**Six-axis robot arm with a drawing tool**

**Who needs it, and why**
- Small factories and integrators need a floor-standing arm for handling parts. Science museums want the same arm to draw for visitors.
- We sell it from our catalogue as a middle-priced machine: cost matters, but not above uptime.
- Volume: 1,500 a year.

**What it must do**
- Carry 20 kg, with its centre of mass up to 50 mm ahead of the tool face, anywhere in its reach.
- Reach 1,717 mm from the base's axis to the wrist centre.
- Turn a full circle about its base, with no blind sector. Also work behind itself by going over its own head.
- Speeds: 150°/s on the three main axes, 300°/s on the next two, 450°/s at the flange.
- Return to a taught point within 0.1 mm.
- Hold still when power fails, and know its position after a year switched off.

**Drawing tool**
- Takes 12 mm felt pens and presses with less than 8 N.
- Follows paper up to 15 mm out of level, with less than 0.2 mm of play at the tip.
- Reports whether paper is there.

**Limits and interfaces**
- At most 340 kg, drawing tool included.
- The wrist end of the forearm is at most 220 mm wide, to enter machine doors.
- Tool face: ISO 9409-1-50-4-M6.
- Foot: four M16 bolts on a 335 mm square.
- Supply: three-phase 200 V from a separate cabinet.
- ISO 10218-1: the main axes must be stopped at the ends of travel at full load, speed and reach, even if the control fails.
- Dry rooms, 5 to 40 °C, ten hours a day.

**Our shop**
- We turn, mill, grind, cut gears, work sheet and tube, weld, paint and assemble. Foundries, forges, moulders, hardeners, electronics assemblers and catalogue suppliers are within reach.

**Design reasoning**

## What 20 kg at full stretch asks of each joint

The worst static case is the arm stretched level. I estimate 30 kg for the lower arm, 42 for the elbow, 20 for the forearm and 4 for the wrist. The links are 760 mm and √(795² + 140²) = 807 mm. With the shoulder 150 mm ahead of the base's axis, that gives the 1,717 mm.

- Axis 2: (30 × 0.38 + 42 × 0.80 + 20 × 1.28 + 4 × 1.57 + 20 × 1.72) × 9.81 ≈ 1,090 N m.
- Axis 3, by the same sum from the elbow: about 340 N m.
- Axes 4 and 5: 20 × 9.81 × 0.155, plus 2 for the wrist itself, ≈ 32 N m.

| Axis | Needs, N m | Rated / peak, N m | Motor and ratio |
|---|---|---|---|
| 1 | acceleration only | 810 / 2,400 | 2.5 kW, 123:1 |
| 2 | 1,090 | 1,035 / 2,695 | 2.5 kW, 153:1 |
| 3 | 340 | 412 / 1,029 | 1 kW, 153:1 |
| 4 | 32 | 40 / 96 | 200 W, 80:1 |
| 5 | 32 | 40 / 96 | 200 W, 80:1 |
| 6 | load off centre | 24 / 69 | 200 W, 50:1 |

Axis 2 is about 5% short for holding this load continuously. It has ample peak torque, and its brake is to hold the arm during pauses. Still, it needs a larger reducer of about 170:1, rated for at least 1,150 N m: the same motor then holds 1,035 × 170/153 = 1,150 N m and turns the arm at 153°/s. Turret and arm need wider seats for it, and the links must be weighed first, for 1,150 is only 5% above a need built on estimated masses.

Axes 1 to 3 get cycloidal reducers, whose main bearings also carry the links. At rest, reducer 1 carries about 1,090 + 116 × 9.81 × 0.15 ≈ 1,260 N m of tilt and is rated for 3,920. The wrist gets strain-wave units, 85 mm across.

## Getting past its own arm

| Choice | Taken | Rejected, and why |
|---|---|---|
| Lower arm | One arm, 156 to 236 mm beside the middle plane | Central arm: with the forearm turned back level, its line runs 140 mm below the elbow axis, through where that arm would stand |
| Elbow drive | On the elbow | Drive at the shoulder with a linkage: saves at most 12.7 kg × 9.81 × 0.76 = 95 N m on axis 2, but its rods limit the fold over the top |
| Wrist motors | In the fork, with belts | Motor in line with axis 5: 100 mm of motor outside a cheek face at 63 mm puts its end at 163 mm, and the width over 220 |
| Axis 1 stop | Sliding | Fixed: a 25 mm dog and a 22 mm nose at 200 mm radius cost 47/200 rad, 13° of the circle |

The side arm is twisted by 86 kg × 9.81 × 0.196 m = 165 N m. A closed, cored box section suits that.

## Stopping a full turn

A hardened dog under the turret pushes a slider along a 20 mm rod. The slider gives way until ±181°, then folds an aluminium crash tube. The stretched arm has about 169 kg m² and motor 1's rotor, through 123:1, adds about 11, so at 170°/s they bring ½ × 180 × 2.97² ≈ 790 J. The tube takes 26 kN × 35 mm = 910 J. The drive alone pushes with 2,400 / 0.2 = 12 kN and leaves it whole. A folded tube is renewed.

Axes 2 and 3 run into urethane pads one degree beyond their ranges. I estimate 760 J of capacity at the shoulder, for 700 J in front and about 770 behind, where the arm's weight pushes harder, and 210 for 190 at the elbow.

## A slim wrist and a roll axis without play

Motors 5 and 6 lie crosswise in the fork, 190 and 290 mm behind the wrist centre. Belts take their motion forward. Motor 6 continues through a mitre pair, so bending the wrist by 140° also turns the flange by 140/50 = 2.8°; the control must correct this.

The wrist motors' harness needs the middle of axis 4, so the roll shaft has a 25 mm bore and motor 4 sits 75 mm aside, behind a 50:50 gear pair. The gears have 0.12 mm of backlash for runout and heat. At 155 mm from the axis that would be 0.12 × 155 / 37.5 = 0.5 mm, five times the repeatability target. A scissor gear, pressed by twelve bent pins, takes it up with about 45 N m, above the rated 40. In harder reversals play still shows.

## Cables through turning joints

Motor 1 stands 75 mm off centre, which leaves the base's axis hollow. Six cables fill 37% of the 46 mm liners there. The harness is clamped only far from the joints: over 0.7 m, axis 1 twists it by 257° a metre and axis 4 by 286°. Torsion cable for 360° suffices. Two trunks run inside the lower arm. The sensor's line is coiled along the forearm, and its fused interface board sits in a box on the elbow.

Each motor has an absolute encoder. A 5.2 Ah battery on the base feeds the turn counters with 0.3 mA, in service too: 17,300 hours, nearly two years in all.

## Iron below, aluminium where it moves

At 1,500 a year, sand casting suits the large hollow links. Iron in the lower arm would weigh 2.7 times as much, on the axis with no torque to spare. In the base it costs the motors nothing.

| Pieces | Material | Process and what it asks |
|---|---|---|
| Base; turret | Cast iron; ductile iron | Sand cast; 1.5° draft, 3 mm of stock on machined faces |
| Lower arm, elbow housing, fork, wrist body, rear cover | A356 | Sand cast with cores, then milled and bored |
| Arm caps, side covers | A356 | Gravity die cast; 3,000 of each a year carry the dies |
| Gears, stop slider, stop dog, guard tube | 16MnCr5 | Turned or milled, teeth hobbed, case-hardened, seats ground |
| Roll and wrist shafts, tool flange | 42CrMo4 | Turned; bearing seats ground |
| Forearm tube, drive plate, pulleys, pen holder | 6061-T6 | Turned or milled |
| Boxes; plug plate, strap, trunk brackets | DC01; S235 | Laser cut, bent where needed |
| Elbow stop block | S235, 35 mm | Plasma cut, drilled |
| Harness liners | Acetal | Turned, with rounded mouths |

Motors, reducers, bearings, seals, belts, mitre gears, connectors and buffers are bought.

## The pen

The pen's sleeve slides 20 mm in two lined bushes that span 84 mm, with 0.04 mm of play in each. At the tip, 86 mm beyond them, that becomes 0.04 + 0.08 × 86/84 = 0.12 mm. The spring gives 0.154 N/mm: 1.9 N at first touch and 4.9 N fully pressed. Sleeve and pen add 2.1 N when they point down. An optical sensor beside them looks for the paper.

## Building and servicing it

1. With the turret upside down, fit reducer 1, base and guard tube. Turn it over and bolt it to the floor plate.
2. Fit the stop, motor 1, reducer 2, lower arm and motor 2.
3. Build the elbow on a bench and screw it to the arm.
4. Build wrist, motors and forearm as one unit. Its roll bearings are preloaded in their steel cartridge before it slides into the elbow.
5. Swing drive 4 into mesh about a dowel, with a jack screw.
6. Draw in the harness; fit covers and tool.

Each cycloidal reducer is filled on its motor's side and drains through its carrier, so fresh grease passes through it. The brakes sit in the motors, so the arm must be propped before motor 2 or 3 comes off.

## Check against the brief

| Target | Verdict |
|---|---|
| 20 kg anywhere | Missed for continuous holding at full stretch: axis 2 needs about 1,090 N m, its drive is rated 1,035 and its reducer 1,078. The other axes hold it |
| Reach 1,717 mm | Met |
| Full circle; over its head | Met: ±180°; the forearm turns to 200° |
| Speeds | 170 to 175, 345 to 355 and 525°/s by design, but 153 at axis 2 with its new ratio; motors must run at 355/6 × 80 = 4,730 rpm. To be tested |
| 0.1 mm repeatability | To be tested |
| Holds without power | A brake on every motor; holding torque to be tested |
| Position after a year off | Met only while the battery is less than about eleven months old, since it also drains in service. It must be renewed every six months, with the power on: (6 + 12) × 730 h × 0.3 mA = 3.9 Ah then leaves a quarter for cold and ageing |
| Stops at full load and speed | Missed if a failed control keeps the drive pushing: at axis 1 that adds 12 kN × 35 mm = 420 J, with at most 120 J in hand. With power cut, missed at the shoulder's back stop, by 770 J against 760. The rest is to be tested: the other pads have only about a tenth in hand, and a shoulder stop tilts reducer 1 with up to 2 × 770 J / 0.11 rad ≈ 14 kN m, against 3,920 N m rated, and brings the fork's cheeks near their yield. Axes 1 to 3 need stops that also take their drives' push, at the shoulder up to 2,400 × 170/123 ≈ 3,300 N m with the new ratio. The shoulder's, with about 700 J left at 153°/s, must brake evenly with about 7,800 N m over 700 / (7,800 − 3,300) = 0.16 rad, which costs some range, and reducer 1's maker must clear it for that tilt in a crash, twice its rating, or a stronger one is needed |
| Pen | Travel met: 20 mm. Force is 4.0 to 7.0 N by calculation, before the bushes' friction and the spring's tolerance. Play is 0.12 mm at nominal sizes, but the bushes' tolerances add to it: sleeve and bushes must be matched to at most 0.065 mm in each. Force, play and paper sensing to be tested |
| 340 kg | About 305 kg by estimate, without the larger reducer 2 and the new stops; to be weighed |
| Forearm width 220 mm | Met: 2 × (63 + 1 + 34) = 196 mm |
| Tool face, foot, supply | Met; the four M16 bolts go into a floor plate of our own, drilled for eight M12 anchors |
| Ten hours a day, 5 to 40 °C | To be tested, above all harness and belts |
| Middle price | Not costed |

The model below still has the old stops and reducer 2. It can't be released before they are changed.

design.py (build123d, millimetres) builds the pieces and their assembly, and ends with product, the parts list, where each made piece names the folder of its shop programs. Its other words: bodies: what moves as one, the first standing still; joins: how the copies of a body hold; joints: a tree, each at 0 in the pose drawn; stops: copies that meet at the end of a range; couples: gears, screws, belts and cables; followers: pushed along until they touch; springs: their two ends; cables: drawn only; order: each copy with the way it comes from, and how far; show: about six seconds of the product at work; stands: false if it is held, hung or bolted down; mounted: what a wall, door or bench holds; pushed: stays until it is moved on; yearly: how many are made in a year; spec: the ratings, loads, sizes and flows of such a product; drives: what moves each axis; tools: tool points with their payload. Part 1 of 5:

FILE: design.py
"""Six-axis industrial arm, 20 kg, 1,717 mm reach, with the elbow box and pen holder of a drawing exhibit."""

import math
from collections import namedtuple
from functools import cache

from build123d import *


# ---------------------------------------------------------------- axes

FLOOR_PLATE_T = 18
SHOULDER_X, SHOULDER_Z = -150, 505  # axis 2 from axis 1 and from the foot
ARM_LENGTH = 760  # axis 2 to axis 3
ELBOW_RISE = 140  # axis 3 to axis 4
FOREARM_LENGTH = 795  # axis 3 to the wrist centre
FLANGE_REACH = 105  # wrist centre to the tool face
LEAN = 42.5

X, Y, Z = Vector(1, 0, 0), Vector(0, 1, 0), Vector(0, 0, 1)
IN_BASE = Pos(0, 0, FLOOR_PLATE_T)
IN_ARM = IN_BASE * Pos(SHOULDER_X, 0, SHOULDER_Z) * Rot(0, LEAN, 0)
IN_ELBOW = Pos((IN_ARM * Pos(0, 0, ARM_LENGTH)).position)
IN_WRIST = IN_ELBOW * Pos(-FOREARM_LENGTH, 0, ELBOW_RISE)

# ---------------------------------------------------------------- features that many pieces share

DRAFT = 1.5  # on sand castings
STOCK = 3  # on cast faces that are machined
LEAD, RING_LEAD = 0.5, 0.8  # lead-in on seats and spigots, and where an O-ring goes in
FIT = 0.04  # comes off a spigot or shaft that slides into an H7 bore
WIDE_FIT = 0.16  # the same over 100 across, where the bore is milled or turned
K5, N7 = 0.008, 0.01  # go onto a shaft and come off a bore that a bearing's ring or a dowel is pressed to
PITCH = {3: 0.5, 4: 0.7, 5: 0.8, 6: 1, 8: 1.25, 10: 1.5, 12: 1.75, 16: 2}
TAP_DRILL = {3: 2.5, 4: 3.3, 5: 4.2, 6: 5, 8: 6.8, 10: 8.5, 12: 10.2, 16: 14}
CLEARANCE = {3: 3.4, 4: 4.5, 5: 5.5, 6: 6.6, 8: 9, 10: 11, 12: 13.5, 16: 18}
COUNTERBORE = {3: 6.5, 4: 8, 5: 10, 6: 11, 8: 15, 10: 18, 12: 20, 16: 34}
POINT = 140  # drill point
DOWEL = (6, 12)
DIAMOND_LAND, DIAMOND_FLANK, DIAMOND_PLAY = 1.5, 30, 0.08  # the head of a diamond pin: its two lands, the flanks beside them, and what comes off its diameter
DIAMOND_GRIP = 0.04  # comes off the hole for its shank in aluminium, which opens when it is warm

# A seat is a round recess below its plane; above it, metal is cleared to the height "clear".
Seat = namedtuple("Seat", "at d depth lead clear", defaults=(LEAD, 0))
# Holes start at planes whose z points out of the metal. "sink" is a counterbore above them (diameter, height), "cone" a countersink's diameter.
Holes = namedtuple("Holes", "at d depth through tap thread sink ream pitch cone", defaults=(False, 0, 0, None, False, 0, 0))
# A turned piece along z: steps (diameter, to z) from "start" upward, outside and inside, and grooves (diameter, from z, to z).
Turned = namedtuple("Turned", "start outside inside grooves edge", defaults=((), (), LEAD))


def facing(point, way):
    """A plane at a point with its normal along "way"; its x is the piece's x, or its y if the normal lies along x."""
    way = Vector(way).normalized()
    across = Y if abs(way.Y) < 0.5 and abs(way.X) > 0.5 else X
    return Plane(tuple(Vector(point)), x_dir=across, z_dir=way)


def turned_over(planes):
    return [Plane(p.origin, x_dir=p.x_dir, z_dir=-p.z_dir) for p in planes]


def lifted(planes, height):
    return [p.offset(height) for p in planes]


def spots(plane, points):
    return [Plane(plane.from_local_coords(p), x_dir=plane.x_dir, z_dir=plane.z_dir) for p in points]


def polar(radius, angle, centre=(0, 0)):
    return centre[0] + radius * math.cos(math.radians(angle)), centre[1] + radius * math.sin(math.radians(angle))


def circle_of(plane, pcd, count, start=None):
    """Evenly spaced planes on a bolt circle, half a step off the x axis unless "start" says otherwise."""
    start = 180 / count if start is None else start
    return spots(plane, [polar(pcd / 2, start + 360 * k / count) for k in range(count)])


def corners_of(plane, length, width):
    return spots(plane, [(u * length / 2, v * width / 2) for u, v in ((1, 1), (-1, 1), (-1, -1), (1, -1))])


def tapped(at, size, thread, through=False):
    return Holes(at, TAP_DRILL[size], thread + (0 if through else 3 * PITCH[size]), through, size, thread)


def clearing(at, size, depth, sink=0):
    return Holes(at, CLEARANCE[size], depth, True, sink=(COUNTERBORE[size], sink) if sink else None)


def dowel_holes(at, d, depth, tight=False, through=False):
    """Reamed holes; a dowel is pressed into the tight one and slides into its mate."""
    return Holes(at, d - N7 * tight, depth, through, ream=True)


def zero_mark(point, way):
    """A drilled spot. The spots on two links line up when their axis is at zero: lower arm upright, forearm level, flange forward"""
    return Holes([facing(point, way)], 3, 1.5)


def radial(radius, angle, z):
    """A plane on a cylinder about z, facing outward; its x runs round the cylinder and its y points up."""
    return Plane((*polar(radius, angle), z), x_dir=(*polar(1, angle + 90), 0), z_dir=(*polar(1, angle), 0))


def spun(points):
    """The solid of a half section (r, z) about z; a third number rounds that corner."""
    with BuildPart() as solid:
        with BuildSketch(Plane.XZ) as section:
            Polygon(*[p[:2] for p in points], align=None)
            for r, z, radius in (p for p in points if len(p) > 2):
                fillet(section.vertices().sort_by_distance((r, z, 0))[0], radius)
        revolve(axis=Axis.Z)
    return solid.part


def rod(plane, d, start, end):
    return Solid.make_cylinder(d / 2, end - start, plane.offset(start))


def bore(*seats):
    """Cuts seats in the part that is being built."""
    for s in seats:
        r, top = s.d / 2, s.clear or 0.01
        mouth = [(r, -s.lead), (r + s.lead, 0), (r + s.lead, top)] if s.lead else [(r, top)]
        add(s.at * spun([(0, -s.depth), (r, -s.depth), *mouth, (0, top)]), mode=Mode.SUBTRACT)


def drill(*patterns):
    """Cuts patterns of holes in the part that is being built; threads are plain, at their major diameter."""
    for h in patterns:
        r, mouth = h.d / 2, (h.tap or h.d) / 2
        end = h.depth + (0.5 if h.through else 0)
        wall = [(0, -end - (0 if h.through else r / math.tan(math.radians(POINT / 2)))), (r, -end)]
        if h.tap:
            wall = [wall[0], (mouth, -end)] if h.through else [*wall, (r, -h.thread), (mouth, -h.thread)]
        top = [(mouth, 0), (h.sink[0] / 2, 0), (h.sink[0] / 2, h.sink[1]), (0, h.sink[1])] if h.sink else [(mouth, 0.5), (0, 0.5)]
        if h.cone:
            top = [(r, r - h.cone / 2), (h.cone / 2 + 0.5, 0.5), (0, 0.5)]
        tool = spun(wall + top)
        add([p * tool for p in h.at], mode=Mode.SUBTRACT)


def skim(plane, length, width, height=2 * STOCK):
    """Cuts away what stands above a machined face."""
    add(Solid.make_box(length, width, height, spots(plane, [(-length / 2, -width / 2)])[0]), mode=Mode.SUBTRACT)


def wrap(circles, grow=0):
    """The tangent outline round circles (u, v, r), anticlockwise; a negative r is a hollow. Gives (from, to, centre, r) of each arc."""
    circles = [(u, v, r + grow) for u, v, r in circles]
    normals = []
    for (u0, v0, r0), (u1, v1, r1) in zip(circles, circles[1:] + circles[:1]):
        normals.append(math.degrees(math.atan2(v1 - v0, u1 - u0) - math.acos((r0 - r1) / math.hypot(u1 - u0, v1 - v0))))
    return [(polar(r, normals[k - 1], (u, v)), polar(r, normals[k], (u, v)), (u, v), r) for k, (u, v, r) in enumerate(circles)]


def outline(circles, grow=0):
    """That outline as a face on the XY plane."""
    arcs, edges = wrap(circles, grow), []
    for (start, end, centre, r), following in zip(arcs, arcs[1:] + arcs[:1]):
        if math.dist(start, end) > 1e-6:
            edges.append(Edge.make_tangent_arc(start, Z.cross(Vector(start) - Vector(centre)) * r, end))
        edges.append(Edge.make_line(end, following[0]))
    return Face(Wire(edges))


def box_outline(u0, u1, v0, v1, r):
    return [(u1 - r, v0 + r, r), (u1 - r, v1 - r, r), (u0 + r, v1 - r, r), (u0 + r, v0 + r, r)]


def drafted(shape, height, edge, draft):
    with BuildPart() as half:
        extrude(outline(shape) if isinstance(shape, list) else Face(Wire.make_circle(shape / 2)), height, dir=Z, taper=draft)
        if edge:
            fillet(half.edges().group_by(Axis.Z)[-1], edge)
    return half.part


def pillow(shape, plane, below, above, edges=(0, 0), draft=DRAFT):
    """A cast body: an outline (or a diameter) drawn from its parting plane both ways, with draft and rounded edges."""
    halves = [drafted(shape, above, edges[1], draft)] if above else []
    if below:
        halves.append(drafted(shape, below, edges[0], draft).mirror(Plane.XY))
    return plane * (halves[0].fuse(halves[1]) if len(halves) > 1 else halves[0])


def side_body(shape, y0, y1, edges=(0, 0), parting=0, at=(0, 0), draft=DRAFT):
    """A pillow with its outline in the side view (x, z), from y0 to y1."""
    return pillow(shape, facing((at[0], parting, at[1]), -Y), y1 - parting, parting - y0, edges[::-1], draft)


def blend(casting, body, radius):
    """Adds a body to the casting that is being built, with a fillet where they meet."""
    union = casting.part + body
    add(union.fillet(radius, new_edges(casting.part, body, combined=union)), mode=Mode.REPLACE)


def half_section(t):
    """The half section of a turned piece, grooves apart: up the outside and down the inside, outer corners broken."""
    def steps(run):
        heights = [t.start, *(z for _, z in run)]
        return [p for (d, z), low in zip(run, heights) for p in ((d / 2, low), (d / 2, z))]

    points = steps(t.outside) + steps(t.inside or [(0, t.outside[-1][1])])[::-1]
    points = [p for k, p in enumerate(points) if p[0] or points[k - 1][0] or points[(k + 1) % len(points)][0]]
    out = []
    for a, b, c in zip(points[-1:] + points, points, points[1:] + points[:1]):
        back, on = Vector(a) - Vector(b), Vector(c) - Vector(b)
        edge = min(t.edge, back.length / 2.5, on.length / 2.5)
        if b[0] and on.cross(back).Z > 0:
            out += [tuple(Vector(b) + way.normalized() * edge)[:2] for way in (back, on)]
        else:
            out.append(b)
    return out


def turn(t):
    """Adds a turned body to the part that is being built."""
    add(spun(half_section(t)))
    for d, low, high in t.grooves:
        add(spun([(d / 2, low), (d / 2 + 20, low), (d / 2 + 20, high), (d / 2, high)]), mode=Mode.SUBTRACT)


def tapping(h):
    """The threads of a pattern of holes, as a bought unit lists them."""
    return [{"male": False, "d": h.tap, "pitch": h.pitch or PITCH[h.tap], "from": list(p.origin), "to": list(p.offset(-h.thread).origin)} for p in h.at]


def stud(plane, d, pitch, length):
    return {"male": True, "d": d, "pitch": pitch, "from": list(plane.origin), "to": list(plane.offset(length).origin)}


def block(x, y, z):
    return Solid.make_box(x[1] - x[0], y[1] - y[0], z[1] - z[0], Plane((x[0], y[0], z[0])))


def ring(outer, inner, low, high):
    return spun([(inner / 2, low), (outer / 2, low), (outer / 2, high), (inner / 2, high)])


def twisted(plane, angle):
    return Plane(plane.origin, x_dir=plane.x_dir.rotate(Axis((0, 0, 0), plane.z_dir), angle), z_dir=plane.z_dir)


# DIN 6885 keys by shaft diameter: width, height, depth in the shaft. Every key lies toward +x of its shaft.
KEYS = {10: (3, 3, 1.8), 11: (4, 4, 2.5), 16: (5, 5, 3), 19: (6, 6, 3.5), 42: (12, 8, 5)}
Keyway = namedtuple("Keyway", "shaft z length")


def key_floor(k):
    """The floor of a shaft's keyway; its x runs along the shaft."""
    return Plane((k.shaft / 2 - KEYS[k.shaft][2], 0, k.z), x_dir=Z, z_dir=X)


def key_shape(k, height=None):
    width, high, _ = KEYS[k.shaft]
    with BuildPart() as key:
        with BuildSketch():
            SlotOverall(k.length, width)
        extrude(amount=height or high)
    return key.part


def key_top(shaft):
    """How far a hub's keyway reaches from the axis."""
    _, height, depth = KEYS[shaft]
    return shaft / 2 - depth + height + 0.3


def slot_hub(shaft, low, high):
    add(block((0, key_top(shaft)), (-KEYS[shaft][0] / 2, KEYS[shaft][0] / 2), (low, high)), mode=Mode.SUBTRACT)


MODULE, BACKLASH = 1.5, 0.04


def tooth_half(teeth, r, backlash=BACKLASH):
    """Half the angle of a 20 degree involute tooth at radius r."""
    pitch = teeth * MODULE / 2
    base = pitch * math.cos(math.radians(20))
    involute = lambda radius: math.degrees(math.tan(a := math.acos(min(base / radius, 1))) - a)
    return 90 / teeth - math.degrees(backlash / 2 / pitch) + involute(pitch) - involute(r)


def cut_teeth(teeth, low, high, backlash=BACKLASH):
    """Cuts spur teeth in the blank that is being built, one of them on +x."""
    pitch = teeth * MODULE / 2
    root, tip = pitch - 1.25 * MODULE, pitch + MODULE + 0.2
    foot = max(root, pitch * math.cos(math.radians(20)))
    flank = [polar(r, 180 / teeth - tooth_half(teeth, r, backlash)) for r in (foot, (foot + tip) / 2, tip)]
    floor = polar(root, 180 / teeth - tooth_half(teeth, foot, backlash))
    with BuildSketch(Plane.XY.offset(low)) as gaps:
        with BuildSketch(mode=Mode.PRIVATE) as gap:
            with BuildLine():
                ThreePointArc(*flank)
                Polyline(flank[2], (tip + 1, flank[2][1]), (tip + 1, 0))
                Polyline(*([flank[0]] if foot > root else []), floor, (floor[0], 0))
                mirror(about=Plane.XZ)
            make_face()
        with PolarLocations(0, teeth, start_angle=180 / teeth):
            add(gap.sketch)
    extrude(gaps.sketch, high - low, dir=Z, mode=Mode.SUBTRACT)


def tip_d(teeth):
    return (teeth + 2) * MODULE


SHEET_T, BEND_R = 1.5, 1.5
CORNER_GAP, RELIEF = 0.5, 1.5


def bent_channel(width, height, t=SHEET_T, r=BEND_R):
    with BuildSketch() as channel:
        RectangleRounded(width, 2 * height, r + t, align=(Align.CENTER, Align.MIN))
        with Locations((0, t)):
            RectangleRounded(width - 2 * t, 2 * height, r, align=(Align.CENTER, Align.MIN), mode=Mode.SUBTRACT)
        Rectangle(width, height, align=(Align.CENTER, Align.MIN), mode=Mode.INTERSECT)
    return channel.sketch


def fold_tray(length, width, height):
    """Adds a sheet tray, open upward, whose sides reach on past the bends to close its corners."""
    bend = BEND_R + SHEET_T
    extrude(Plane.YZ * bent_channel(width, height), length / 2 - bend, both=True)
    extrude(Plane.XZ * bent_channel(length, height), width / 2 - bend, both=True)
    inner, up = width / 2 - SHEET_T - CORNER_GAP, (bend + RELIEF, height)
    for side in (-1, 1):
        add(block((-length / 2, length / 2), sorted((side * width / 2, side * (width / 2 - SHEET_T))), up))
        add(block(sorted((side * length / 2, side * (length / 2 - SHEET_T))), (-inner, inner), up))


# ---------------------------------------------------------------- standard parts

CAP_HEADS = {3: (5.5, 2.5), 4: (7, 3), 5: (8.5, 4), 6: (10, 5), 8: (13, 6), 10: (16, 8), 12: (18, 10)}  # head, key
BUTTON_HEADS = {3: (5.7, 2), 4: (7.6, 2.5), 5: (9.5, 3), 6: (10.5, 4)}
BEARINGS = {698: (8, 19, 6), 6901: (12, 24, 6), 6912: (60, 85, 13), 7010: (50, 80, 16), 7013: (65, 100, 18)}
CORD, CORD_ROOM = 2.65, 2  # O-rings are squeezed by a quarter
THIN_CORD, THIN_GROOVE = 1.8, (2.5, 1.35)  # for the faces round the strain wave reducers: width, depth
FaceGroove = namedtuple("FaceGroove", "at ring")


def hexagon(across_flats):
    return Face(Wire.make_polygon([polar(across_flats / math.sqrt(3), 60 * k) for k in range(6)]))


@cache
def make_screw(standard, size, length):
    r, tip = size / 2, min(0.12 * size, 0.6)
    shank = [(0, -length), (r - tip, -length), (r, tip - length), (r, 0)]
    with BuildPart() as screw:
        if standard == "ISO4762":
            (head, key), top = CAP_HEADS[size], size
            add(spun([*shank, (head / 2, 0), (head / 2, 0.9 * top), (head / 2 - 0.09 * top, top), (0, top)]))
        elif standard == "ISO7380":
            (head, key), top = BUTTON_HEADS[size], 0.55 * size
            add(spun([*shank, (head / 2, 0), (head / 2, 0.15 * top), (0.42 * head, 0.5 * top), (0.24 * head, top), (0, top)]))
        elif standard == "ISO10642":
            key, top = 0.6 * size, 0
            add(spun([*shank[:3], (r, r - 1.12 * size), (1.12 * size, 0), (0, 0)]))
        elif standard == "ISO4026":
            key, top = size / 2, 0
            add(spun([*shank, (0, 0)]))
        else:
            add(spun([*shank, (0, 0)]))
            extrude(hexagon(1.5 * size), 0.625 * size, dir=Z)
            return screw.part
        extrude(Pos(0, 0, top) * hexagon(key), 0.55 * top or 0.38 * size, dir=-Z, mode=Mode.SUBTRACT)
    return screw.part


@cache
def make_ring(outer, inner, height):
    with BuildPart() as washer:
        add(ring(outer, inner, 0, height))
    return washer.part


@cache
def make_circlip(outer, inner, height):
    with BuildPart() as circlip:
        add(ring(outer, inner, 0, height))  # without its eyes
        add(block((-outer, 0), (-inner / 8, inner / 8), (0, height)), mode=Mode.SUBTRACT)
    return circlip.part


@cache
def make_bearing(number, half):
    d, outer, width = BEARINGS[number]
    land = 0.32 * (outer - d)
    with BuildPart() as race:
        if half == "inner":
            add(ring(d + land, d, 0, width))
        else:
            add(ring(outer, outer - land, 0, width))
            add(ring(outer - 1, d + land + 0.1, 0.3, width - 0.3))  # balls and seals
    return race.part


@cache
def make_lip_seal(shaft, outer, width):
    """Its closed back at z = 0; the open side, which must face the lubricant, is up."""
    r, big = shaft / 2, outer / 2
    wall = min(1.5, (big - r) / 4)
    with BuildPart() as seal:
        add(spun([(r + 0.7 * wall, 0), (big, 0), (big, width), (big - wall, width), (big - wall, wall), (r + 1.7 * wall, wall), (r + 1.3 * wall, width - 1), (r, width - 1), (r - 0.2, width - 2.5)]))
    return seal.part


@cache
def make_o_ring(inner, cord=CORD):
    with BuildPart() as o_ring:
        Torus((inner + cord) / 2, cord / 2)
    return o_ring.part


def o_ring_groove(d):
    return d - 2 * CORD_ROOM


def o_ring_seat(face, inner, width=CORD):
    """The recess for an O-ring that seals between two faces; the ring lies against its wall, or round a tube in a wider one."""
    return Seat(face, inner + 2 * width, CORD_ROOM, 0)


def cut_grooves(*grooves):
    """Cuts the grooves for thin O-rings in the part that is being built."""
    width, depth = THIN_GROOVE
    add([g.at * ring(g.ring + THIN_CORD + width, g.ring + THIN_CORD - width, -depth, 0.01) for g in grooves], mode=Mode.SUBTRACT)


@cache
def make_pin(d, length):
    with BuildPart() as pin:
        turn(Turned(0, [(d, length)], edge=0.1 * d))
    return pin.part


@cache
def make_diamond_pin(d, length):
    """The round shank is pressed in. The head bears along y only, so its hole may lie a little off along x."""
    slope = math.tan(math.radians(DIAMOND_FLANK))
    width = DIAMOND_LAND + d * slope
    with BuildPart() as pin:
        add(make_pin(d, length))
        with BuildSketch(Plane.XY.offset(length / 2)):
            Circle(d)
            with BuildSketch(mode=Mode.SUBTRACT):
                Polygon((width / 2, 0), (0, width / slope / 2), (-width / 2, 0), (0, -width / slope / 2), align=None)
                Circle((d - DIAMOND_PLAY) / 2, mode=Mode.INTERSECT)
        extrude(amount=length / 2, mode=Mode.SUBTRACT)
    return pin.part


@cache
def make_key(shaft, length):
    with BuildPart() as key:
        add(key_shape(Keyway(shaft, 0, length)))
    return key.part


@cache
def make_grommet(hole, length, collar=2.5):
    """Split, so that it goes round the laid cables; without its slit and the sleeve that closes on them"""
    with BuildPart() as grommet:
        add(spun([(hole / 2 - 1.2, -length), (hole / 2 + 0.05, -length), (hole / 2 + 0.05, 0), (hole / 2 + 3, 0), (hole / 2 + 3, collar, 1.5), (hole / 2 - 1.2, collar)]))
    return grommet.part


@cache
def make_gland(size):
    flats, height = {12: (15, 22), 16: (19, 25)}[size]
    with BuildPart() as gland:
        add(spun([(0, -8), (size / 2, -8), (size / 2, 0), (0.47 * size, 0), (0.47 * size, 5.5), (0.555 * flats, 5.5), (0.555 * flats, height - 5), (0.4 * flats, height), (0, height)]))
        extrude(hexagon(flats), 3.5, dir=Z)
        add(rod(Plane.XY, size / 2 + 1, -9, height + 1), mode=Mode.SUBTRACT)
    return gland.part


@cache
def make_lock_nut(size):
    with BuildPart() as nut:
        extrude(hexagon(size + 6), 4, dir=Z)
        Hole(size / 2)
    return nut.part


LUG_T, LUG_REACH, LUG_EYE = 1.6, 20, 3.2


@cache
def make_earth_lug():
    with BuildPart() as lug:
        extrude(outline([(0, 0, 6), (0, LUG_REACH - 9, 3)]), LUG_T, dir=Z)
        add(rod(facing((0, 0, LUG_EYE), Y), 6, LUG_REACH - 11, LUG_REACH))
        drill(clearing([Plane.XY.offset(LUG_T)], 6, LUG_T))
    return lug.part


@cache
def make_clinch_nut():
    with BuildPart() as nut:
        add(spun([(2, -0.9), (2.7, -0.9), (2.7, 0), (3.95, 0), (3.95, 2), (2, 2)]))
    return nut.part


EYE_THREAD = 17


@cache
def make_eyebolt():
    """DIN 580, M10."""
    with BuildPart() as eye:
        add(spun([(0, -EYE_THREAD), (5, -EYE_THREAD), (5, 0), (12.5, 0), (12.5, 3), (7, 8), (0, 8)]))
        with Locations((0, 0, 23.5)):
            Torus(17, 4.5, rotation=(90, 0, 0))
    return eye.part


@cache
def make_buffer(d, height):
    """A rubber buffer on an M6 stud, tapped at the top."""
    with BuildPart() as buffer:
        add(spun([(0, -10), (3, -10), (3, 0), (d / 2, 0), (d / 2, height, 1), (0, height)]))
        add(rod(Plane.XY, 6, 2, height), mode=Mode.SUBTRACT)
    return buffer.part


StopPad = namedtuple("StopPad", "length width height pitch")
PAD_SEAT = 4  # under its screws' heads, where it has a steel insert


def pad_spots(plane, pad):
    return spots(plane, [(0, side * pad.pitch / 2) for side in (-1, 1)])


@cache
def make_stop_pad(pad):
    with BuildPart() as block_of_urethane:
        with BuildSketch():
            RectangleRounded(pad.width, pad.length, 2)
        extrude(amount=pad.height)
        drill(clearing(pad_spots(Plane.XY.offset(PAD_SEAT), pad), 5, PAD_SEAT, pad.height))
    return block_of_urethane.part


@cache
def make_shoulder_screw(d, length, size, thread):
    """ISO 7379; its shoulder stands on z = 0."""
    with BuildPart() as screw:
        turn(Turned(-thread, [(size, 0), (d - FIT, length), (1.5 * d, length + 0.7 * d)]))
        extrude(Pos(0, 0, length + 0.7 * d) * hexagon(d / 2), 0.4 * d, dir=-Z, mode=Mode.SUBTRACT)
    return screw.part


TAPER_THREAD, HOSE_END = 6, 16  # M10 x 1, tapered: it seals in the thread


@cache
def make_hose_end():
    with BuildPart() as end:
        turn(Turned(-TAPER_THREAD, [(10, 2), (11, HOSE_END)], [(5, HOSE_END)]))
        extrude(Pos(0, 0, 2) * hexagon(12), 6, dir=Z)
        add(rod(Plane.XY, 5, 0, HOSE_END), mode=Mode.SUBTRACT)
    return end.part


@cache
def make_outlet_plug():
    with BuildPart() as plug:
        turn(Turned(-TAPER_THREAD, [(10, 1), (18, 11)], edge=1))
        extrude(Pos(0, 0, 11) * hexagon(6), 5, dir=-Z, mode=Mode.SUBTRACT)
    return plug.part


# ---------------------------------------------------------------- servo motors: the flange face at z = 0, the shaft up, the leads toward +x

Servo = namedtuple("Servo", "frame flange pilot pcd screw shaft reach shoulder end_screw lengths sockets")
BIG_MOTOR = Servo(110, 12, 95, 130, 8, 19, 45, 6, 6, (125, 40, 35), (28, 16))  # axes 1 and 2
MID_MOTOR = Servo(80, 8, 70, 90, 6, 16, 35, 6, 5, (88, 30, 24), (23, 16))  # axis 3
SMALL_MOTOR = Servo(60, 6, 50, 70, 4, 11, 25, 9, 4, (55, 25, 20), ())  # axes 4 to 6, with flying leads
MOTOR_PILOT, MOTOR_RING_Z, SOCKET_LENGTH, LEAD_OFFSET = 5, 2.25, 10, 14
PLUGS = {28: (34, 52), 23: (28, 46), 16: (20, 26)}  # by thread: diameter, length. Only the encoders have the M16


def motor_pilot(m):
    return MOTOR_PILOT if m.sockets else 3


def motor_screws(m, face):
    return circle_of(face, m.pcd, 4)


def motor_outlets(m):
    """Where the power and the encoder leads leave the motor."""
    stator, brake, encoder = m.lengths
    aside = 0 if m.sockets else LEAD_OFFSET
    return [facing((m.frame / 2 - 2, aside, -stator - brake / 2), X), facing((0.4 * m.frame, -aside, -stator - brake - encoder / 2), X)]


def motor_section(m):
    notch = m.pcd / 2 / math.sqrt(2) - CAP_HEADS[m.screw][0] / 2 - 1.5
    with BuildSketch() as section:
        Rectangle(m.frame - 4, m.frame - 4)
        with GridLocations(2 * notch + 40, 2 * notch + 40, 2, 2):
            RectangleRounded(40, 40, m.screw, mode=Mode.SUBTRACT)
    return section.sketch


def add_outlet(m, which):
    outlet = motor_outlets(m)[which]
    add(rod(outlet, m.sockets[which], -6, SOCKET_LENGTH) if m.sockets else rod(outlet, 9, -6, 3))


@cache
def make_stator(m):
    length, journal = m.lengths[0], m.shaft + 3
    with BuildPart() as stator:
        with BuildSketch():
            RectangleRounded(m.frame, m.frame, m.screw)
        extrude(amount=-m.flange)
        extrude(motor_section(m), length, dir=-Z)
        turn(Turned(-1, [(m.pilot - FIT, motor_pilot(m))]))
        add(rod(Plane.XY, m.frame / 2 + 1, 8 - length, -m.flange - 4), mode=Mode.SUBTRACT)
        add(rod(Plane.XY, journal + 0.06, -length, MOTOR_PILOT), mode=Mode.SUBTRACT)
        if m.sockets:
            add(ring(m.pilot + 1, o_ring_groove(m.pilot), MOTOR_RING_Z - 1.8, MOTOR_RING_Z + 1.8), mode=Mode.SUBTRACT)
        drill(clearing(motor_screws(m, Plane.XY), m.screw, m.flange))
    return stator.part


def rotor_thread(m):
    return tapped([Plane.XY.offset(m.reach)], m.end_screw, 3 * m.end_screw)


@cache
def make_rotor(m):
    (stator, brake, encoder), journal = m.lengths, m.shaft + 3
    disc, code = -stator - brake / 2, -stator - brake - encoder / 2
    key = Keyway(m.shaft, (m.reach + m.shoulder) / 2, m.reach - m.shoulder - 4)
    with BuildPart() as rotor:
        turn(Turned(code - 1, [(m.frame / 2, code + 1), (journal, disc - 2), (0.6 * m.frame, disc + 2), (journal, 8.1 - stator), (m.frame / 2, -m.flange - 4.1), (journal, m.shoulder), (m.shaft, m.reach)], edge=0.3))
        add(key_floor(key) * key_shape(key))
        drill(rotor_thread(m))
    return rotor.part


@cache
def make_brake(m):
    stator, length, _ = m.lengths
    with BuildPart() as brake:
        extrude(Pos(0, 0, -stator) * motor_section(m), length, dir=-Z)
        add_outlet(m, 0)
        add(rod(Plane.XY, m.shaft + 4, -stator - length, -stator), mode=Mode.SUBTRACT)
        add(rod(Plane.XY, 0.6 * m.frame + 2, -stator - length / 2 - 2.2, -stator - length / 2 + 2.2), mode=Mode.SUBTRACT)
    return brake.part


@cache
def make_encoder(m):
    top, length = -sum(m.lengths[:2]), m.lengths[2]
    with BuildPart() as encoder:
        with BuildSketch(Plane.XY.offset(top)):
            RectangleRounded(0.8 * m.frame, 0.8 * m.frame, (0.3 if m is BIG_MOTOR else 0.2) * m.frame)
        extrude(amount=-length)
        fillet(encoder.edges().group_by(Axis.Z)[0], 3)
        add_outlet(m, 1)
        for screw in circle_of(facing((0, 0, top - length), -Z), 0.66 * m.frame, 4, 0):  # the cover's sunk screws
            add(screw * ring(0.07 * m.frame, 0.05 * m.frame, -2, 0), mode=Mode.SUBTRACT)
        if m.sockets:
            with BuildSketch(Plane((0.14 * m.frame, 0, top - length))):  # the raised field for the rating plate
                RectangleRounded(0.26 * m.frame, 0.4 * m.frame, 2)
            extrude(amount=-1)
        add(rod(Plane.XY, m.frame / 2 + 4, top - length + 4, top), mode=Mode.SUBTRACT)
    return encoder.part


@cache
def make_plug(thread):
    """A keyed round plug; its coupling nut screws onto the socket."""
    d, length = PLUGS[thread]
    with BuildPart() as plug:
        turn(Turned(0, [(d, 14), (d - 4, length - 8), (d - 7, length)], [(thread, SOCKET_LENGTH - 1), (0, length)], edge=0.4))
    return plug.part


# ---------------------------------------------------------------- reducers

# Cycloidal: the case's mounting face at z = 0, the carrier's face up.
Cyclo = namedtuple("Cyclo", "flange_d flange_t body_d back carrier_d face bore case_pcd case_screw carrier_pcd carrier_screw")
REDUCER_1 = Cyclo(250, 22, 210, 17, 176, 56, 70, 233, 10, 140, 12)
REDUCER_2 = Cyclo(221, 22, 186, 32, 160, 48, 26, 204, 10, 124, 12)
REDUCER_3 = Cyclo(183, 18, 154, 27, 130, 42, 22, 168, 8, 102, 10)
CYCLO_SCREWS, HUB_FLOOR, GROOVE_Z = 12, 20, -8
CARRIER_DOWEL = (8, 20)  # the pilot centres a link on its carrier, and one diamond pin clocks it
SLEEVE_HEAD, SLEEVE_BORE, SLEEVE_PILOT, SLEEVE_PCD, SLEEVE_RACE = (-18, -26), 58, 62, 76, (80, 4, 14)


def case_screws(c, mount):
    return circle_of(mount, c.case_pcd, CYCLO_SCREWS, 0)


def carrier_screws(c, mount):
    return circle_of(mount.offset(c.face + HUB_FLOOR), c.carrier_pcd, CYCLO_SCREWS)


def carrier_threads(c):
    return tapped(lifted(carrier_screws(c, Plane.XY), -HUB_FLOOR), c.carrier_screw, 24)


def carrier_dowels(c, mount):
    """On the carrier's face, with x pointing away from the pilot's centre."""
    return circle_of(mount.offset(c.face), c.carrier_pcd, 1, 0)


def link_dowel_holes(c, mount):
    return dowel_holes(turned_over(carrier_dowels(c, mount)), CARRIER_DOWEL[0], CARRIER_DOWEL[1] / 2 + 2)


@cache
def make_cyclo_case(c):
    bore_d, race_d = c.carrier_d + 0.1, c.carrier_d + 12.1
    with BuildPart() as case:
        turn(Turned(-c.back, [(c.body_d - FIT, 0), (c.flange_d, c.flange_t), (c.body_d - 4, c.face - 6)], [(bore_d, 1.95), (race_d, c.flange_t - 1.95), (bore_d, c.face - 6)], [(o_ring_groove(c.body_d), GROOVE_Z - 1.8, GROOVE_Z + 1.8)]))
        drill(clearing(case_screws(c, Plane.XY.offset(c.flange_t)), c.case_screw, c.flange_t))
    return case.part


@cache
def make_cyclo_carrier(c):
    with BuildPart() as carrier:
        turn(Turned(1 - c.back, [(c.carrier_d - FIT, 2), (c.carrier_d + 12, c.flange_t - 2), (c.carrier_d - FIT, c.face)], [(c.bore, c.face)]))
        if c is REDUCER_1:
            add(rod(Plane.XY, SLEEVE_RACE[0] + 0.1, SLEEVE_RACE[1] - 0.05, SLEEVE_RACE[2] + 0.05), mode=Mode.SUBTRACT)
        drill(carrier_threads(c), dowel_holes(carrier_dowels(c, Plane.XY), CARRIER_DOWEL[0], CARRIER_DOWEL[1] / 2 + 1, True))
    return carrier.part


SLEEVE_THREADS = tapped(circle_of(facing((0, 0, SLEEVE_HEAD[1]), -Z), SLEEVE_PCD, 6), 5, 8, True)


@cache
def make_input_sleeve():
    with BuildPart() as sleeve:
        turn(Turned(SLEEVE_HEAD[1] - 4, [(SLEEVE_PILOT - FIT, SLEEVE_HEAD[1]), (88, SLEEVE_HEAD[0]), (REDUCER_1.bore - 0.08, REDUCER_1.face - 8)], [(SLEEVE_BORE, REDUCER_1.face - 8)]))
        add(ring(SLEEVE_RACE[0], SLEEVE_PILOT, *SLEEVE_RACE[1:]))
        drill(SLEEVE_THREADS)
    return sleeve.part


INPUT_WEB = 12  # under the end screw's head
SEAL_CONE = (1.5, 6)  # rise and length of the cone that opens a seal's lip


@cache
def make_input_gear(m, length, gear_d, track=None):
    """Comes with the reducer; drawn in its motor's coordinates."""
    web = m.reach + 0.5
    # Its far end has the teeth that drive the reducer's planets; they are drawn as a plain round
    with BuildPart() as gear:
        turn(Turned(m.shoulder, [(m.shaft + 13, web + 6), (gear_d, length)], [(m.shaft + 0.02, web), (CLEARANCE[m.end_screw], m.reach + INPUT_WEB), (COUNTERBORE[m.end_screw], length)]))
        if track:
            (d, end), (rise, cone) = track, SEAL_CONE
            add(spun([(gear_d / 2, web + 1), (d / 2, web + 1), (d / 2, end), (d / 2 - rise, end + cone), (gear_d / 2, end + cone)]))
        slot_hub(m.shaft, m.shoulder, web)
    return gear.part


# Strain wave, size 25: the input face at z = 0, the output face up.
WAVE_D, WAVE_CASE, WAVE_LENGTH, WAVE_PCD = 85, 34, 37, 75
WAVE_OUT_D, WAVE_OUT_PCD, WAVE_OUT_BORE, WAVE_HUB, WAVE_HUB_D, WAVE_SINK = 60, 44, 20, 16, 19, 4.5


def wave_screws(mount):
    return circle_of(mount.offset(WAVE_CASE - WAVE_SINK), WAVE_PCD, 8, 0)


def wave_output_screws(plane):
    return circle_of(plane, WAVE_OUT_PCD, 8)


WAVE_THREADS = tapped(wave_output_screws(Plane.XY.offset(WAVE_LENGTH)), 5, 10)


@cache
def make_circular_spline():
    with BuildPart() as case:
        turn(Turned(0, [(WAVE_D - FIT, WAVE_CASE)], [(WAVE_OUT_D + 0.06, 23.95), (WAVE_OUT_D + 6.1, 31.05), (WAVE_OUT_D + 0.06, WAVE_CASE)], edge=0.4))
        drill(clearing(wave_screws(Plane.XY), 4, WAVE_CASE - WAVE_SINK, WAVE_SINK + 1))
    return case.part


@cache
def make_flexspline():
    with BuildPart() as cup:
        turn(Turned(2, [(WAVE_OUT_D - FIT, 24), (WAVE_OUT_D + 6, 31), (WAVE_OUT_D - FIT, WAVE_LENGTH)], [(WAVE_OUT_D - 1.5, 22), (WAVE_OUT_BORE, WAVE_LENGTH)], edge=0.3))
        drill(WAVE_THREADS)
    return cup.part


@cache
def make_wave_generator():
    with BuildPart() as generator:
        turn(Turned(0, [(WAVE_HUB_D, 7.5), (WAVE_OUT_D - 1.6, 15), (WAVE_HUB_D, WAVE_HUB + 0.3)], [(SMALL_MOTOR.shaft + 0.02, WAVE_HUB + 0.3)], edge=0.3))
        slot_hub(SMALL_MOTOR.shaft, 0, WAVE_HUB + 1)
    return generator.part


MITRE_TEETH, MITRE_BACK, MITRE_FACE, MITRE_NOSE, MITRE_BORE = 20, 28, 7, 11, 10


@cache
def make_mitre_gear():
    """Its cone's apex at the origin, its hub below."""
    r = MITRE_TEETH * MODULE / 2
    cone = r * math.sqrt(2)
    heel = Plane((r, 0, -r), x_dir=(1, 0, 1), z_dir=(-1, 0, 1))
    radii = [cone + MODULE * k for k in (-1.5, -0.8, -0.3, 0.2, 0.6, 1)]
    flank = [polar(v, tooth_half(MITRE_TEETH * math.sqrt(2), v, 0.16), (-cone, 0)) for v in radii]
    points = [heel.from_local_coords(p) for p in flank + [(u, -v) for u, v in flank[::-1]]]
    root = heel.from_local_coords((-1.25 * MODULE, 0)) * 1.01
    with BuildPart() as gear:
        add(spun([(0, -MITRE_BACK), (r - 4, -MITRE_BACK), (r - 4, root.Z - 2), (root.X, root.Z), (-root.X * MITRE_NOSE / root.Z, -MITRE_NOSE), (0, -MITRE_NOSE)]))
        with PolarLocations(0, MITRE_TEETH):
            add(Solid.make_loft([Wire.make_polygon([p * k for p in points]) for k in (1, 1 - MITRE_FACE / cone)], ruled=True))
        add(rod(Plane.XY, MITRE_BORE + 0.02, -MITRE_BACK, 0), mode=Mode.SUBTRACT)
        slot_hub(MITRE_BORE, -MITRE_BACK, 0)
    return gear.part


# ---------------------------------------------------------------- base

PLATE_SIDE = 392
ANCHOR_ASIDE, FOOT_DOWEL, FOOT_DOWEL_AT = 120, (12, 24), 141  # two sunk M12 anchors beside each foot bolt, a round dowel and a diamond pin
FOOT, FOOT_T, FOOT_HOLES, BOLT_SEAT_Z = 375, 22, 335, 20  # four holes of 18 on a 335 square
BARREL_R, BARREL_H, BARREL_WALL = 187, 160, 14
BASE_DECK, CARRIER_1_Z, PILOT = (92, 108), 112, 4
REAR_X, REAR_W, REAR_H, REAR_WALL = 303, 220, 146, 11
PLUG_WINDOW, PLUG_Z = (166, 108), 73
GUARD_D, GUARD_BORE, GUARD_FLANGE, GUARD_PCD = 55, 50, (84, 6), 73
BATTERY_BOX, BATTERY_BOX_X = (60, 140, 48), 274
BATTERY_WAY_D, LEAD_WAY_D, TRUNK_WAY_D = 18, 22, 40
RIM_PCD, DOG_R, DOG_ANGLE, DOG_D = 440, 224, 296, 24  # the limit dog only works the zone switch
AXIS_1_RANGE, STOP_MARGIN = (-180, 180), 1  # every stop stands a degree beyond its range
# The stop of axis 1
# A hardened dog under the turret's rim pushes a slider along a rod between two ears of the base, so that the turret has a full turn.
STOP_DOG_R, STOP_DOG_D, STOP_DOG_DEPTH = 200, 25, 17
STOP_ROD, STOP_ROD_AT = (20, 256), Vector(0, 202, 132)
SLIDER, SLIDER_BORE, SLIDER_PLAY = (44, 32, 32), 20.25, 0.5  # its back runs along a milled face, which keeps the nose upright
SLIDER_NOSE, SLIDER_NOSE_Y, SLIDER_NOSE_R = (22, 18, 16), -4.5, 2
SLIDER_TRAVEL = round((STOP_DOG_D + SLIDER_NOSE[0]) / 2 + STOP_DOG_R * math.sin(math.radians(STOP_MARGIN)), 1)
CRASH_TUBE = (32, 2, 56)  # diameter, wall, length
STOP_EAR_X = SLIDER[0] / 2 + SLIDER_TRAVEL + CRASH_TUBE[2]
STOP_EAR, STOP_EAR_TOP, STOP_PAD_Y = (97.5, 133, 120, 226), 149, 192.5  # as cast, at the foot
STOP_FACE_Y, STOP_FLOOR_Z, STOP_RELIEF_R = STOP_ROD_AT.Y - SLIDER[1] / 2 - SLIDER_PLAY, 110, 10
STOP_EAR_FACES = [facing(STOP_ROD_AT + X * side * STOP_EAR_X, -side * X) for side in (-1, 1)]
STOP_SCREW_AT = (115, 222.5)
ZERO_PIN_AT = polar(222, 20)  # a 6 mm pin drops through the turret's rim into the base at the zero of axis 1

UNDER_DECK = facing((0, 0, BASE_DECK[0]), -Z)
REDUCER_1_MOUNT = facing((0, 0, CARRIER_1_Z + REDUCER_1.face), -Z)
REAR_FACE = facing((REAR_X, 0, PLUG_Z), X)
REAR_TOP = facing((BATTERY_BOX_X, 0, REAR_H), Z)
REAR_TOP_FACE = (facing((REAR_X - 49, 0, REAR_H), Z), 110, REAR_W + 20)
SWITCH = facing((DOG_R, 0, REAR_H), Z)  # the reference switch of axis 1
EARTH = twisted(facing((240, -86, REAR_H), Z), 180)
GREASE_OUTLET = facing((-50, 0, BASE_DECK[0]), -Z)  # under reducer 1
OUTLET_PLUG, OUTLET_WALL = radial(BARREL_R - 1, 180, 56), 15
BARREL_HOLES = [radial(BARREL_R - 3, angle, 120) for angle in (237, 266, 274)]
CARRIER_RING, GUARD_RING, HUB_RING = 112, GUARD_D, 40  # O-rings that keep the grease from the screw holes
FOOT_BOLTS = corners_of(Plane.XY.offset(BOLT_SEAT_Z), FOOT_HOLES, FOOT_HOLES)
FOOT_DOWELS = [(side * FOOT_DOWEL_AT, side * FOOT_DOWEL_AT) for side in (-1, 1)]
FOOT_DIAMOND = Plane(FOOT_DOWELS[1], x_dir=Vector(FOOT_DOWELS[1]) - FOOT_DOWELS[0], z_dir=Z)  # relieved along the line to the round dowel
GUARD_SCREWS = circle_of(UNDER_DECK, GUARD_PCD, 4)
PLUG_PLATE_SPOTS = [(u, v) for u in (-95, 0, 95) for v in (-63, 63)]
BATTERY_BOX_SPOTS, BATTERY_WAY = [(0, -22), (0, 22)], (-10, 52)

BASE_SEATS = {
    "underside": Seat(UNDER_DECK, 170, 0, 0, 2 * STOCK),
    "guard": Seat(UNDER_DECK, GUARD_D, CARRIER_1_Z - BASE_DECK[0] + 1),
    "pad": Seat(Plane.XY.offset(CARRIER_1_Z + PILOT), 204, 0, 0, 2 * STOCK),
    "carrier": Seat(Plane.XY.offset(CARRIER_1_Z + PILOT), REDUCER_1.carrier_d, PILOT),
    "carrier ring": o_ring_seat(Plane.XY.offset(CARRIER_1_Z), CARRIER_RING),
    "guard ring": o_ring_seat(UNDER_DECK, GUARD_RING, 3.5),
}
BASE_BOLT_SEATS = [Seat(p, COUNTERBORE[16], 0, 0, 8) for p in FOOT_BOLTS]
BASE_HOLES = {
    "drain": Holes(circle_of(Plane.XY.offset(BASE_DECK[1]), 280, 4, 0), 6.6, BASE_DECK[1] - BASE_DECK[0], True),
    "foot": clearing(FOOT_BOLTS, 16, BOLT_SEAT_Z),
    "carrier": clearing(carrier_screws(REDUCER_1, REDUCER_1_MOUNT), REDUCER_1.carrier_screw, HUB_FLOOR),
    "guard": tapped(GUARD_SCREWS, 5, 12),
    "plate": tapped(spots(REAR_FACE, PLUG_PLATE_SPOTS), 5, 10),
    "box": tapped(spots(REAR_TOP, BATTERY_BOX_SPOTS), 5, REAR_WALL, True),
    "way": Holes(spots(REAR_TOP, [BATTERY_WAY]), BATTERY_WAY_D, REAR_WALL + 1, True),
    "switch": Holes([SWITCH], 11, REAR_WALL, True, 12, REAR_WALL, pitch=1),
    "earth": tapped([EARTH], 6, REAR_WALL, True),
    "foot dowels": dowel_holes(spots(facing((0, 0, 0), -Z), [(x, -y) for x, y in FOOT_DOWELS]), FOOT_DOWEL[0], FOOT_DOWEL[1] / 2 + 2),
    "carrier dowels": link_dowel_holes(REDUCER_1, REDUCER_1_MOUNT),
    "zero": dowel_holes([facing((*ZERO_PIN_AT, REAR_H), Z)], 6, 6),
    "outlet": Holes([GREASE_OUTLET], 9, CARRIER_1_Z - BASE_DECK[0], True, 10, CARRIER_1_Z - BASE_DECK[0], pitch=1),
    "outlet plug": Holes([OUTLET_PLUG], 9, OUTLET_WALL, True, 10, OUTLET_WALL, pitch=1),
    "barrel": tapped(BARREL_HOLES, 6, BARREL_WALL + 2, True),
    "stop rod": dowel_holes([facing(STOP_ROD_AT + X * side * STOP_EAR[1], side * X) for side in (-1, 1)], STOP_ROD[0], STOP_EAR[1] - STOP_EAR_X, through=True),
    "stop rod screws": tapped([facing((side * STOP_SCREW_AT[0], STOP_SCREW_AT[1], STOP_ROD_AT.Z), Y) for side in (-1, 1)], 8, 12, True),
}
FLOOR_PLATE_TOP = Plane.XY.offset(FLOOR_PLATE_T)
FLOOR_PLATE_HOLES = {
    "foot": tapped(corners_of(FLOOR_PLATE_TOP, FOOT_HOLES, FOOT_HOLES), 16, FLOOR_PLATE_T, True),
    "anchors": clearing(corners_of(FLOOR_PLATE_TOP, FOOT_HOLES, 2 * ANCHOR_ASIDE) + corners_of(FLOOR_PLATE_TOP, 2 * ANCHOR_ASIDE, FOOT_HOLES), 12, FLOOR_PLATE_T)._replace(cone=27),
    "dowels": dowel_holes(spots(FLOOR_PLATE_TOP, FOOT_DOWELS), FOOT_DOWEL[0], FOOT_DOWEL[1] / 2 + 1, True),
}


def floor_plate_flat():
    with BuildSketch() as flat:
        RectangleRounded(PLATE_SIDE, PLATE_SIDE, 6)
    return flat.sketch


def make_floor_plate():
    with BuildPart() as plate:
        extrude(floor_plate_flat(), FLOOR_PLATE_T)
        drill(*FLOOR_PLATE_HOLES.values())
    return plate.part


@cache
def base_blank():
    """The outside of the casting, with stock on the machined faces."""
    bottom = Plane.XY.offset(-STOCK)
    square = box_outline(-FOOT / 2, FOOT / 2, -FOOT / 2, FOOT / 2, 14)
    top_r, pad_z = BARREL_R - 4, CARRIER_1_Z + PILOT + STOCK
    inner_r = top_r - BARREL_WALL + 2
    with BuildPart() as base:
        add(spun([(0, 0), (BARREL_R + 30, 0), (BARREL_R + 30, FOOT_T - 1), (BARREL_R, FOOT_T - 1, 16), (top_r, BARREL_H, 4), (0, BARREL_H)]))
        add(pillow(square, bottom, 0, BARREL_H + 10), mode=Mode.INTERSECT)
        add(pillow(square, bottom, 0, FOOT_T + STOCK))
        add(pillow(box_outline(100, REAR_X + 20, -REAR_W / 2, REAR_W / 2, 8), bottom, 0, REAR_H + 2 * STOCK, (0, 7)))
        skim(REAR_FACE.offset(STOCK), 2 * REAR_W, 2 * REAR_H, 30)
        inside, outside, root, tip = STOP_EAR
        add(pillow(box_outline(-root, root, root, STOP_PAD_Y, 8), bottom, 0, STOP_EAR_TOP + STOCK, (0, 2)))
        for side in (-1, 1):
            add(pillow(box_outline(*sorted((side * inside, side * outside)), root - 14, tip, 14), bottom, 0, STOP_EAR_TOP + STOCK, (0, 2)))
        add(spun([(0, pad_z), (98, pad_z, 3), (101, BASE_DECK[1], 5), (inner_r - 2, BASE_DECK[1], 8), (inner_r, BARREL_H + 1), (0, BARREL_H + 1)]), mode=Mode.SUBTRACT)
    return base.part

@cache
def base_room():
    """The cored room under the deck and in the rear box."""
    inner_r, inner_w = BARREL_R - BARREL_WALL, REAR_W / 2 - REAR_WALL - 2
    window = box_outline(-PLUG_WINDOW[0] / 2, PLUG_WINDOW[0] / 2, -PLUG_WINDOW[1] / 2, PLUG_WINDOW[1] / 2, 12)
    with BuildPart() as room:
        add(spun([(0, -STOCK), (inner_r, -STOCK), (inner_r - 3, BASE_DECK[0] + 0.5, 10), (83, BASE_DECK[0] + 0.5), (80, BASE_DECK[0] - STOCK), (0, BASE_DECK[0] - STOCK)]))
        rib = pillow(box_outline(100, inner_r + 12, -7, 7, 6), Plane.XY.offset(BASE_DECK[0] + 2), 50, 0, (4, 0))
        with PolarLocations(0, 4, start_angle=45):
            add(rib, mode=Mode.SUBTRACT)
        add(pillow(box_outline(120, 220, 18 - inner_w, inner_w - 18, 10), Plane.XY.offset(50), 36, 36, (6, 6)))
        add(pillow(box_outline(BARREL_R + 5, REAR_X - 16, -inner_w, inner_w, 10), Plane.XY.offset(PLUG_Z), PLUG_Z - REAR_WALL, REAR_H - REAR_WALL - PLUG_Z, (6, 6)))
        extrude(REAR_FACE.offset(-30) * outline(window), 40, dir=X)
    return room.part


def make_base():
    with BuildPart() as base:
        add(base_blank())
        add(base_room(), mode=Mode.SUBTRACT)
        skim(facing((0, 0, 0), -Z), 2 * FOOT, 2 * FOOT)
        skim(REAR_FACE, 2 * REAR_W, 2 * REAR_H)
        skim(*REAR_TOP_FACE)
        with BuildSketch(Plane.XY.offset(STOP_FLOOR_Z)):
            with Locations((0, STOP_FACE_Y)):
                Rectangle(2 * STOP_EAR_X, 2 * SLIDER[1], align=(Align.CENTER, Align.MIN))
                with GridLocations(2 * (STOP_EAR_X - STOP_RELIEF_R), 0, 2, 1):
                    Circle(STOP_RELIEF_R)
        extrude(amount=BARREL_H - STOP_FLOOR_Z, mode=Mode.SUBTRACT)
        bore(*BASE_SEATS.values(), *BASE_BOLT_SEATS)
        drill(*BASE_HOLES.values())
    return base.part


GUARD_TRACK = (112, 132)  # hardened and plunge-ground for the turret's seal
GUARD_TUBE = Turned(-GUARD_FLANGE[1], [(GUARD_FLANGE[0], 0), (GUARD_D - FIT, GUARD_TRACK[1])], [(GUARD_BORE, GUARD_TRACK[1])], edge=1)
UNDER_GUARD = facing((0, 0, -GUARD_FLANGE[1]), -Z)
GUARD_TUBE_HOLES = clearing(circle_of(UNDER_GUARD, GUARD_PCD, 4), 5, GUARD_FLANGE[1])
GUARD_TUBE_THREADS = tapped(circle_of(UNDER_GUARD, GUARD_PCD, 2), 4, GUARD_FLANGE[1], True)


def make_guard_tube():
    with BuildPart() as tube:
        turn(GUARD_TUBE)
        drill(GUARD_TUBE_HOLES, GUARD_TUBE_THREADS)
    return tube.part


# Two liners keep the harness off the steel; it fills 37% of their bore. The lower one stands with the base and the upper one turns with the turret,
# so each rounded mouth moves with the cables that bend over it. Both are drawn along the guard tube
LINER_D, LINER_BORE, LINER_GRIP, LINER_JOINT, LINER_MOUTHS = 49.5, 46, 0.08, 68, (5, 1.2)
LINER_FLANGE_T, LINER_NOTCH, LINER_COLLAR, LINER_TOP = 6, 10, (GUARD_TRACK[1] + 1, GUARD_TRACK[1] + 4), 145.5
LOWER_LINER = Turned(GUARD_TUBE.start - LINER_FLANGE_T, [(GUARD_FLANGE[0], GUARD_TUBE.start), (LINER_D, LINER_JOINT)], [(LINER_BORE, LINER_JOINT)])
UPPER_LINER = Turned(LINER_JOINT + 1, [(LINER_D, LINER_COLLAR[0]), (GUARD_D, LINER_COLLAR[1]), (LINER_D + LINER_GRIP, LINER_TOP)], [(LINER_BORE, LINER_TOP)])
LOWER_LINER_HOLES = clearing(lifted(GUARD_TUBE_THREADS.at, LINER_FLANGE_T), 4, LINER_FLANGE_T)


def round_mouth(face, d, radius):
    """Rounds the mouth of a bore in the part that is being built."""
    r, beyond = d / 2, radius + 0.1
    add(face * spun([(0, -beyond), (r, -beyond), (r, 0, radius), (r + beyond, 0), (r + beyond, 1), (0, 1)]), mode=Mode.SUBTRACT)


def make_lower_liner():
    underside = UNDER_GUARD.offset(LINER_FLANGE_T)
    with BuildPart() as liner:
        turn(LOWER_LINER)
        round_mouth(underside, LINER_BORE, LINER_MOUTHS[0])
        with BuildSketch(underside):  # notches for the heads of the guard tube's screws
            with PolarLocations((GUARD_PCD + LINER_NOTCH) / 2, 4, 45):
                SlotCenterToCenter(LINER_NOTCH, LINER_NOTCH)
        extrude(amount=-LINER_FLANGE_T, mode=Mode.SUBTRACT)
        drill(LOWER_LINER_HOLES)
    return liner.part


def make_upper_liner():
    with BuildPart() as liner:
        turn(UPPER_LINER)
        round_mouth(Plane.XY.offset(LINER_TOP), LINER_BORE, LINER_MOUTHS[1])
    return liner.part


SLIDER_HOLE = Holes([facing((SLIDER[0] / 2, 0, 0), X)], SLIDER_BORE, SLIDER[0], True)


def slider_nose():
    with BuildSketch() as nose:
        with Locations((0, SLIDER_NOSE_Y)):
            RectangleRounded(*SLIDER_NOSE[:2], SLIDER_NOSE_R)
    return nose.sketch


def make_stop_slider():
    with BuildPart() as slider:
        Box(*SLIDER)
        blend(slider, extrude(slider_nose(), SLIDER[2] / 2 + SLIDER_NOSE[2], mode=Mode.PRIVATE), SLIDER_NOSE_R)
        drill(SLIDER_HOLE)
    return slider.part


@cache
def make_stop_rod():
    with BuildPart() as shaft:
        turn(Turned(0, [(STOP_ROD[0] - FIT, STOP_ROD[1])], edge=1))
    return shaft.part


@cache
def make_crash_tube():
    """Both ends are closed in; the one at the ear is a push fit on the rod."""
    d, wall, length = CRASH_TUBE
    with BuildPart() as tube:
        turn(Turned(0, [(d, length)], [(STOP_ROD[0] - 2 * FIT, 2 * wall), (d - 2 * wall, length - wall), (SLIDER_BORE, length)], edge=0.3))
    return tube.part


# Two rectangular connectors of different sizes, so that they can't be swapped. Power, size 16 B: cut-out 35 x 86, four M4 on 32 x 103. Signals, size 10 B: 35 x 65 and 32 x 83.
Socket = namedtuple("Socket", "y cut holes cables")
POWER_SOCKET, SIGNAL_SOCKET = SOCKETS = Socket(-48, (35, 86), (32, 103), (16, 13, 13)), Socket(48, (35, 65), (32, 83), (6.5, 6.5, 10))
PLUG_PLATE, PLUG_PLATE_T = (210, 140), 4
SOCKET_FOOT, SOCKET_H, HOOD_H = 4, 28, 78
SOCKET_BACK, SOCKET_GRIP, CABLE_PITCH = 16, (-46, -36), 0.28  # behind its modules each socket has a frame that clamps the three cables
PLUG_PLATE_THREADS = tapped([p for s in SOCKETS for p in corners_of(Plane((s.y, 0, PLUG_PLATE_T)), *s.holes)], 4, PLUG_PLATE_T, True)


def plug_plate_flat():
    with BuildSketch() as flat:
        RectangleRounded(*PLUG_PLATE, 6)
        for socket in SOCKETS:
            with Locations((socket.y, 0)):
                RectangleRounded(*socket.cut, 3, mode=Mode.SUBTRACT)
        with Locations(*PLUG_PLATE_SPOTS):
            Circle(CLEARANCE[5] / 2, mode=Mode.SUBTRACT)
    return flat.sketch


def make_plug_plate():
    with BuildPart() as plate:
        extrude(plug_plate_flat(), PLUG_PLATE_T)
        drill(PLUG_PLATE_THREADS)
    return plate.part


@cache
def make_socket_housing(socket):
    half, pitch = socket.holes[1] / 2 - 5, CABLE_PITCH * socket.cut[1]
    with BuildPart() as housing:
        with BuildSketch():
            RectangleRounded(43, 2 * half + 20, 4)
        extrude(amount=SOCKET_FOOT)
        with BuildSketch():
            RectangleRounded(43, 2 * half, 5)
        extrude(amount=SOCKET_H)
        add(block((-16, 16), (6.5 - half, half - 6.5), (-SOCKET_BACK, 0)))  # the contact modules
        add([block((-11, 11), (-pitch - 10, pitch + socket.cables[2] / 2 + 2), SOCKET_GRIP), block((-13, -10), (-pitch, pitch), (SOCKET_GRIP[0], 0))])
        add([rod(facing((0, level * pitch, 0), Z), d, *SOCKET_GRIP) for level, d in enumerate(socket.cables, -1)], mode=Mode.SUBTRACT)
        for side in (-1, 1):  # locking levers
            add(block((-25, 25), sorted((side * (half - 10.5), side * (half - 2.5))), (12, SOCKET_H)))
        drill(clearing(corners_of(Plane.XY.offset(SOCKET_FOOT), *socket.holes), 4, SOCKET_FOOT))
    return housing.part


@cache
def make_plug_hood(socket):
    half = socket.holes[1] / 2 - 5
    with BuildPart() as hood:
        add(pillow(box_outline(-21.5, 21.5, -half, half, 8), Plane.XY, 0, HOOD_H - 26, (0, 5), 2.5))
        extrude(Pos(0, 0, HOOD_H - 26) * hexagon(30), 8, dir=Z)
        add(spun([(0, 30), (14, 30), (14, HOOD_H, 5), (0, HOOD_H)]))
    return hood.part


SWITCH_SPAN = (-32.5, 5.5)


@cache
def make_switch():
    with BuildPart() as switch:
        add(rod(Plane.XY, 12, *SWITCH_SPAN))
    return switch.part


# ---------------------------------------------------------------- the two sheet boxes

LID_PLAY = (0.6, 0.1)  # at the ends, and at the sides, which spring and are screwed to the lid
STANDOFF_H, STANDOFF_D, CLINCH_D, BOARD_T = 8, 4.2, 5.4, 1.6
SheetBox = namedtuple("SheetBox", "size top skirt drop catches board board_at")  # "drop": the lid's screws below its top
BATTERY_CASE = SheetBox(BATTERY_BOX, 73, 39, 32, (0,), (46, 76), (0, -4))
ELBOW_CASE = SheetBox((199, 157, 122), 125, 24, 12, (-10, 10), (100, 70), (0, 0))


def lid_size(case):
    return *(side + 2 * (SHEET_T + play) for side, play in zip(case.size, LID_PLAY)), case.skirt


def catch_planes(case, width, z):
    return [facing((x, side * width / 2, z), side * Y) for side in (-1, 1) for x in case.catches]


def board_holes(case):
    return [(u * (case.board[0] / 2 - 4), v * (case.board[1] / 2 - 4)) for u in (-1, 1) for v in (-1, 1)]


def standoff_planes(case):
    return spots(facing((*case.board_at, 0), Z), board_holes(case))


def wall_hole(at, d):
    return Holes(at, d, SHEET_T, True)


def floor_hole(points, d):
    return wall_hole(spots(Plane.XY.offset(SHEET_T), points), d)


def case_holes(case):
    return [wall_hole(catch_planes(case, case.size[1], case.top - case.drop), CLINCH_D), wall_hole(lifted(standoff_planes(case), SHEET_T), STANDOFF_D)]


def lid_holes(case):
    return [wall_hole(catch_planes(case, lid_size(case)[1], case.drop), CLEARANCE[4])]


BATTERY_GLANDS = [facing((BATTERY_BOX[0] / 2, y, 23), X) for y in (-40, 0, 40)]
BATTERY_PACK, BATTERY_PACK_AT = (34, 17, 54), facing((0, -56, SHEET_T), Z)
BATTERY_PACK_SPOTS = [(-21, 0), (21, 0)]
Header = namedtuple("Header", "at ways")  # JST XH, placed by its first pin
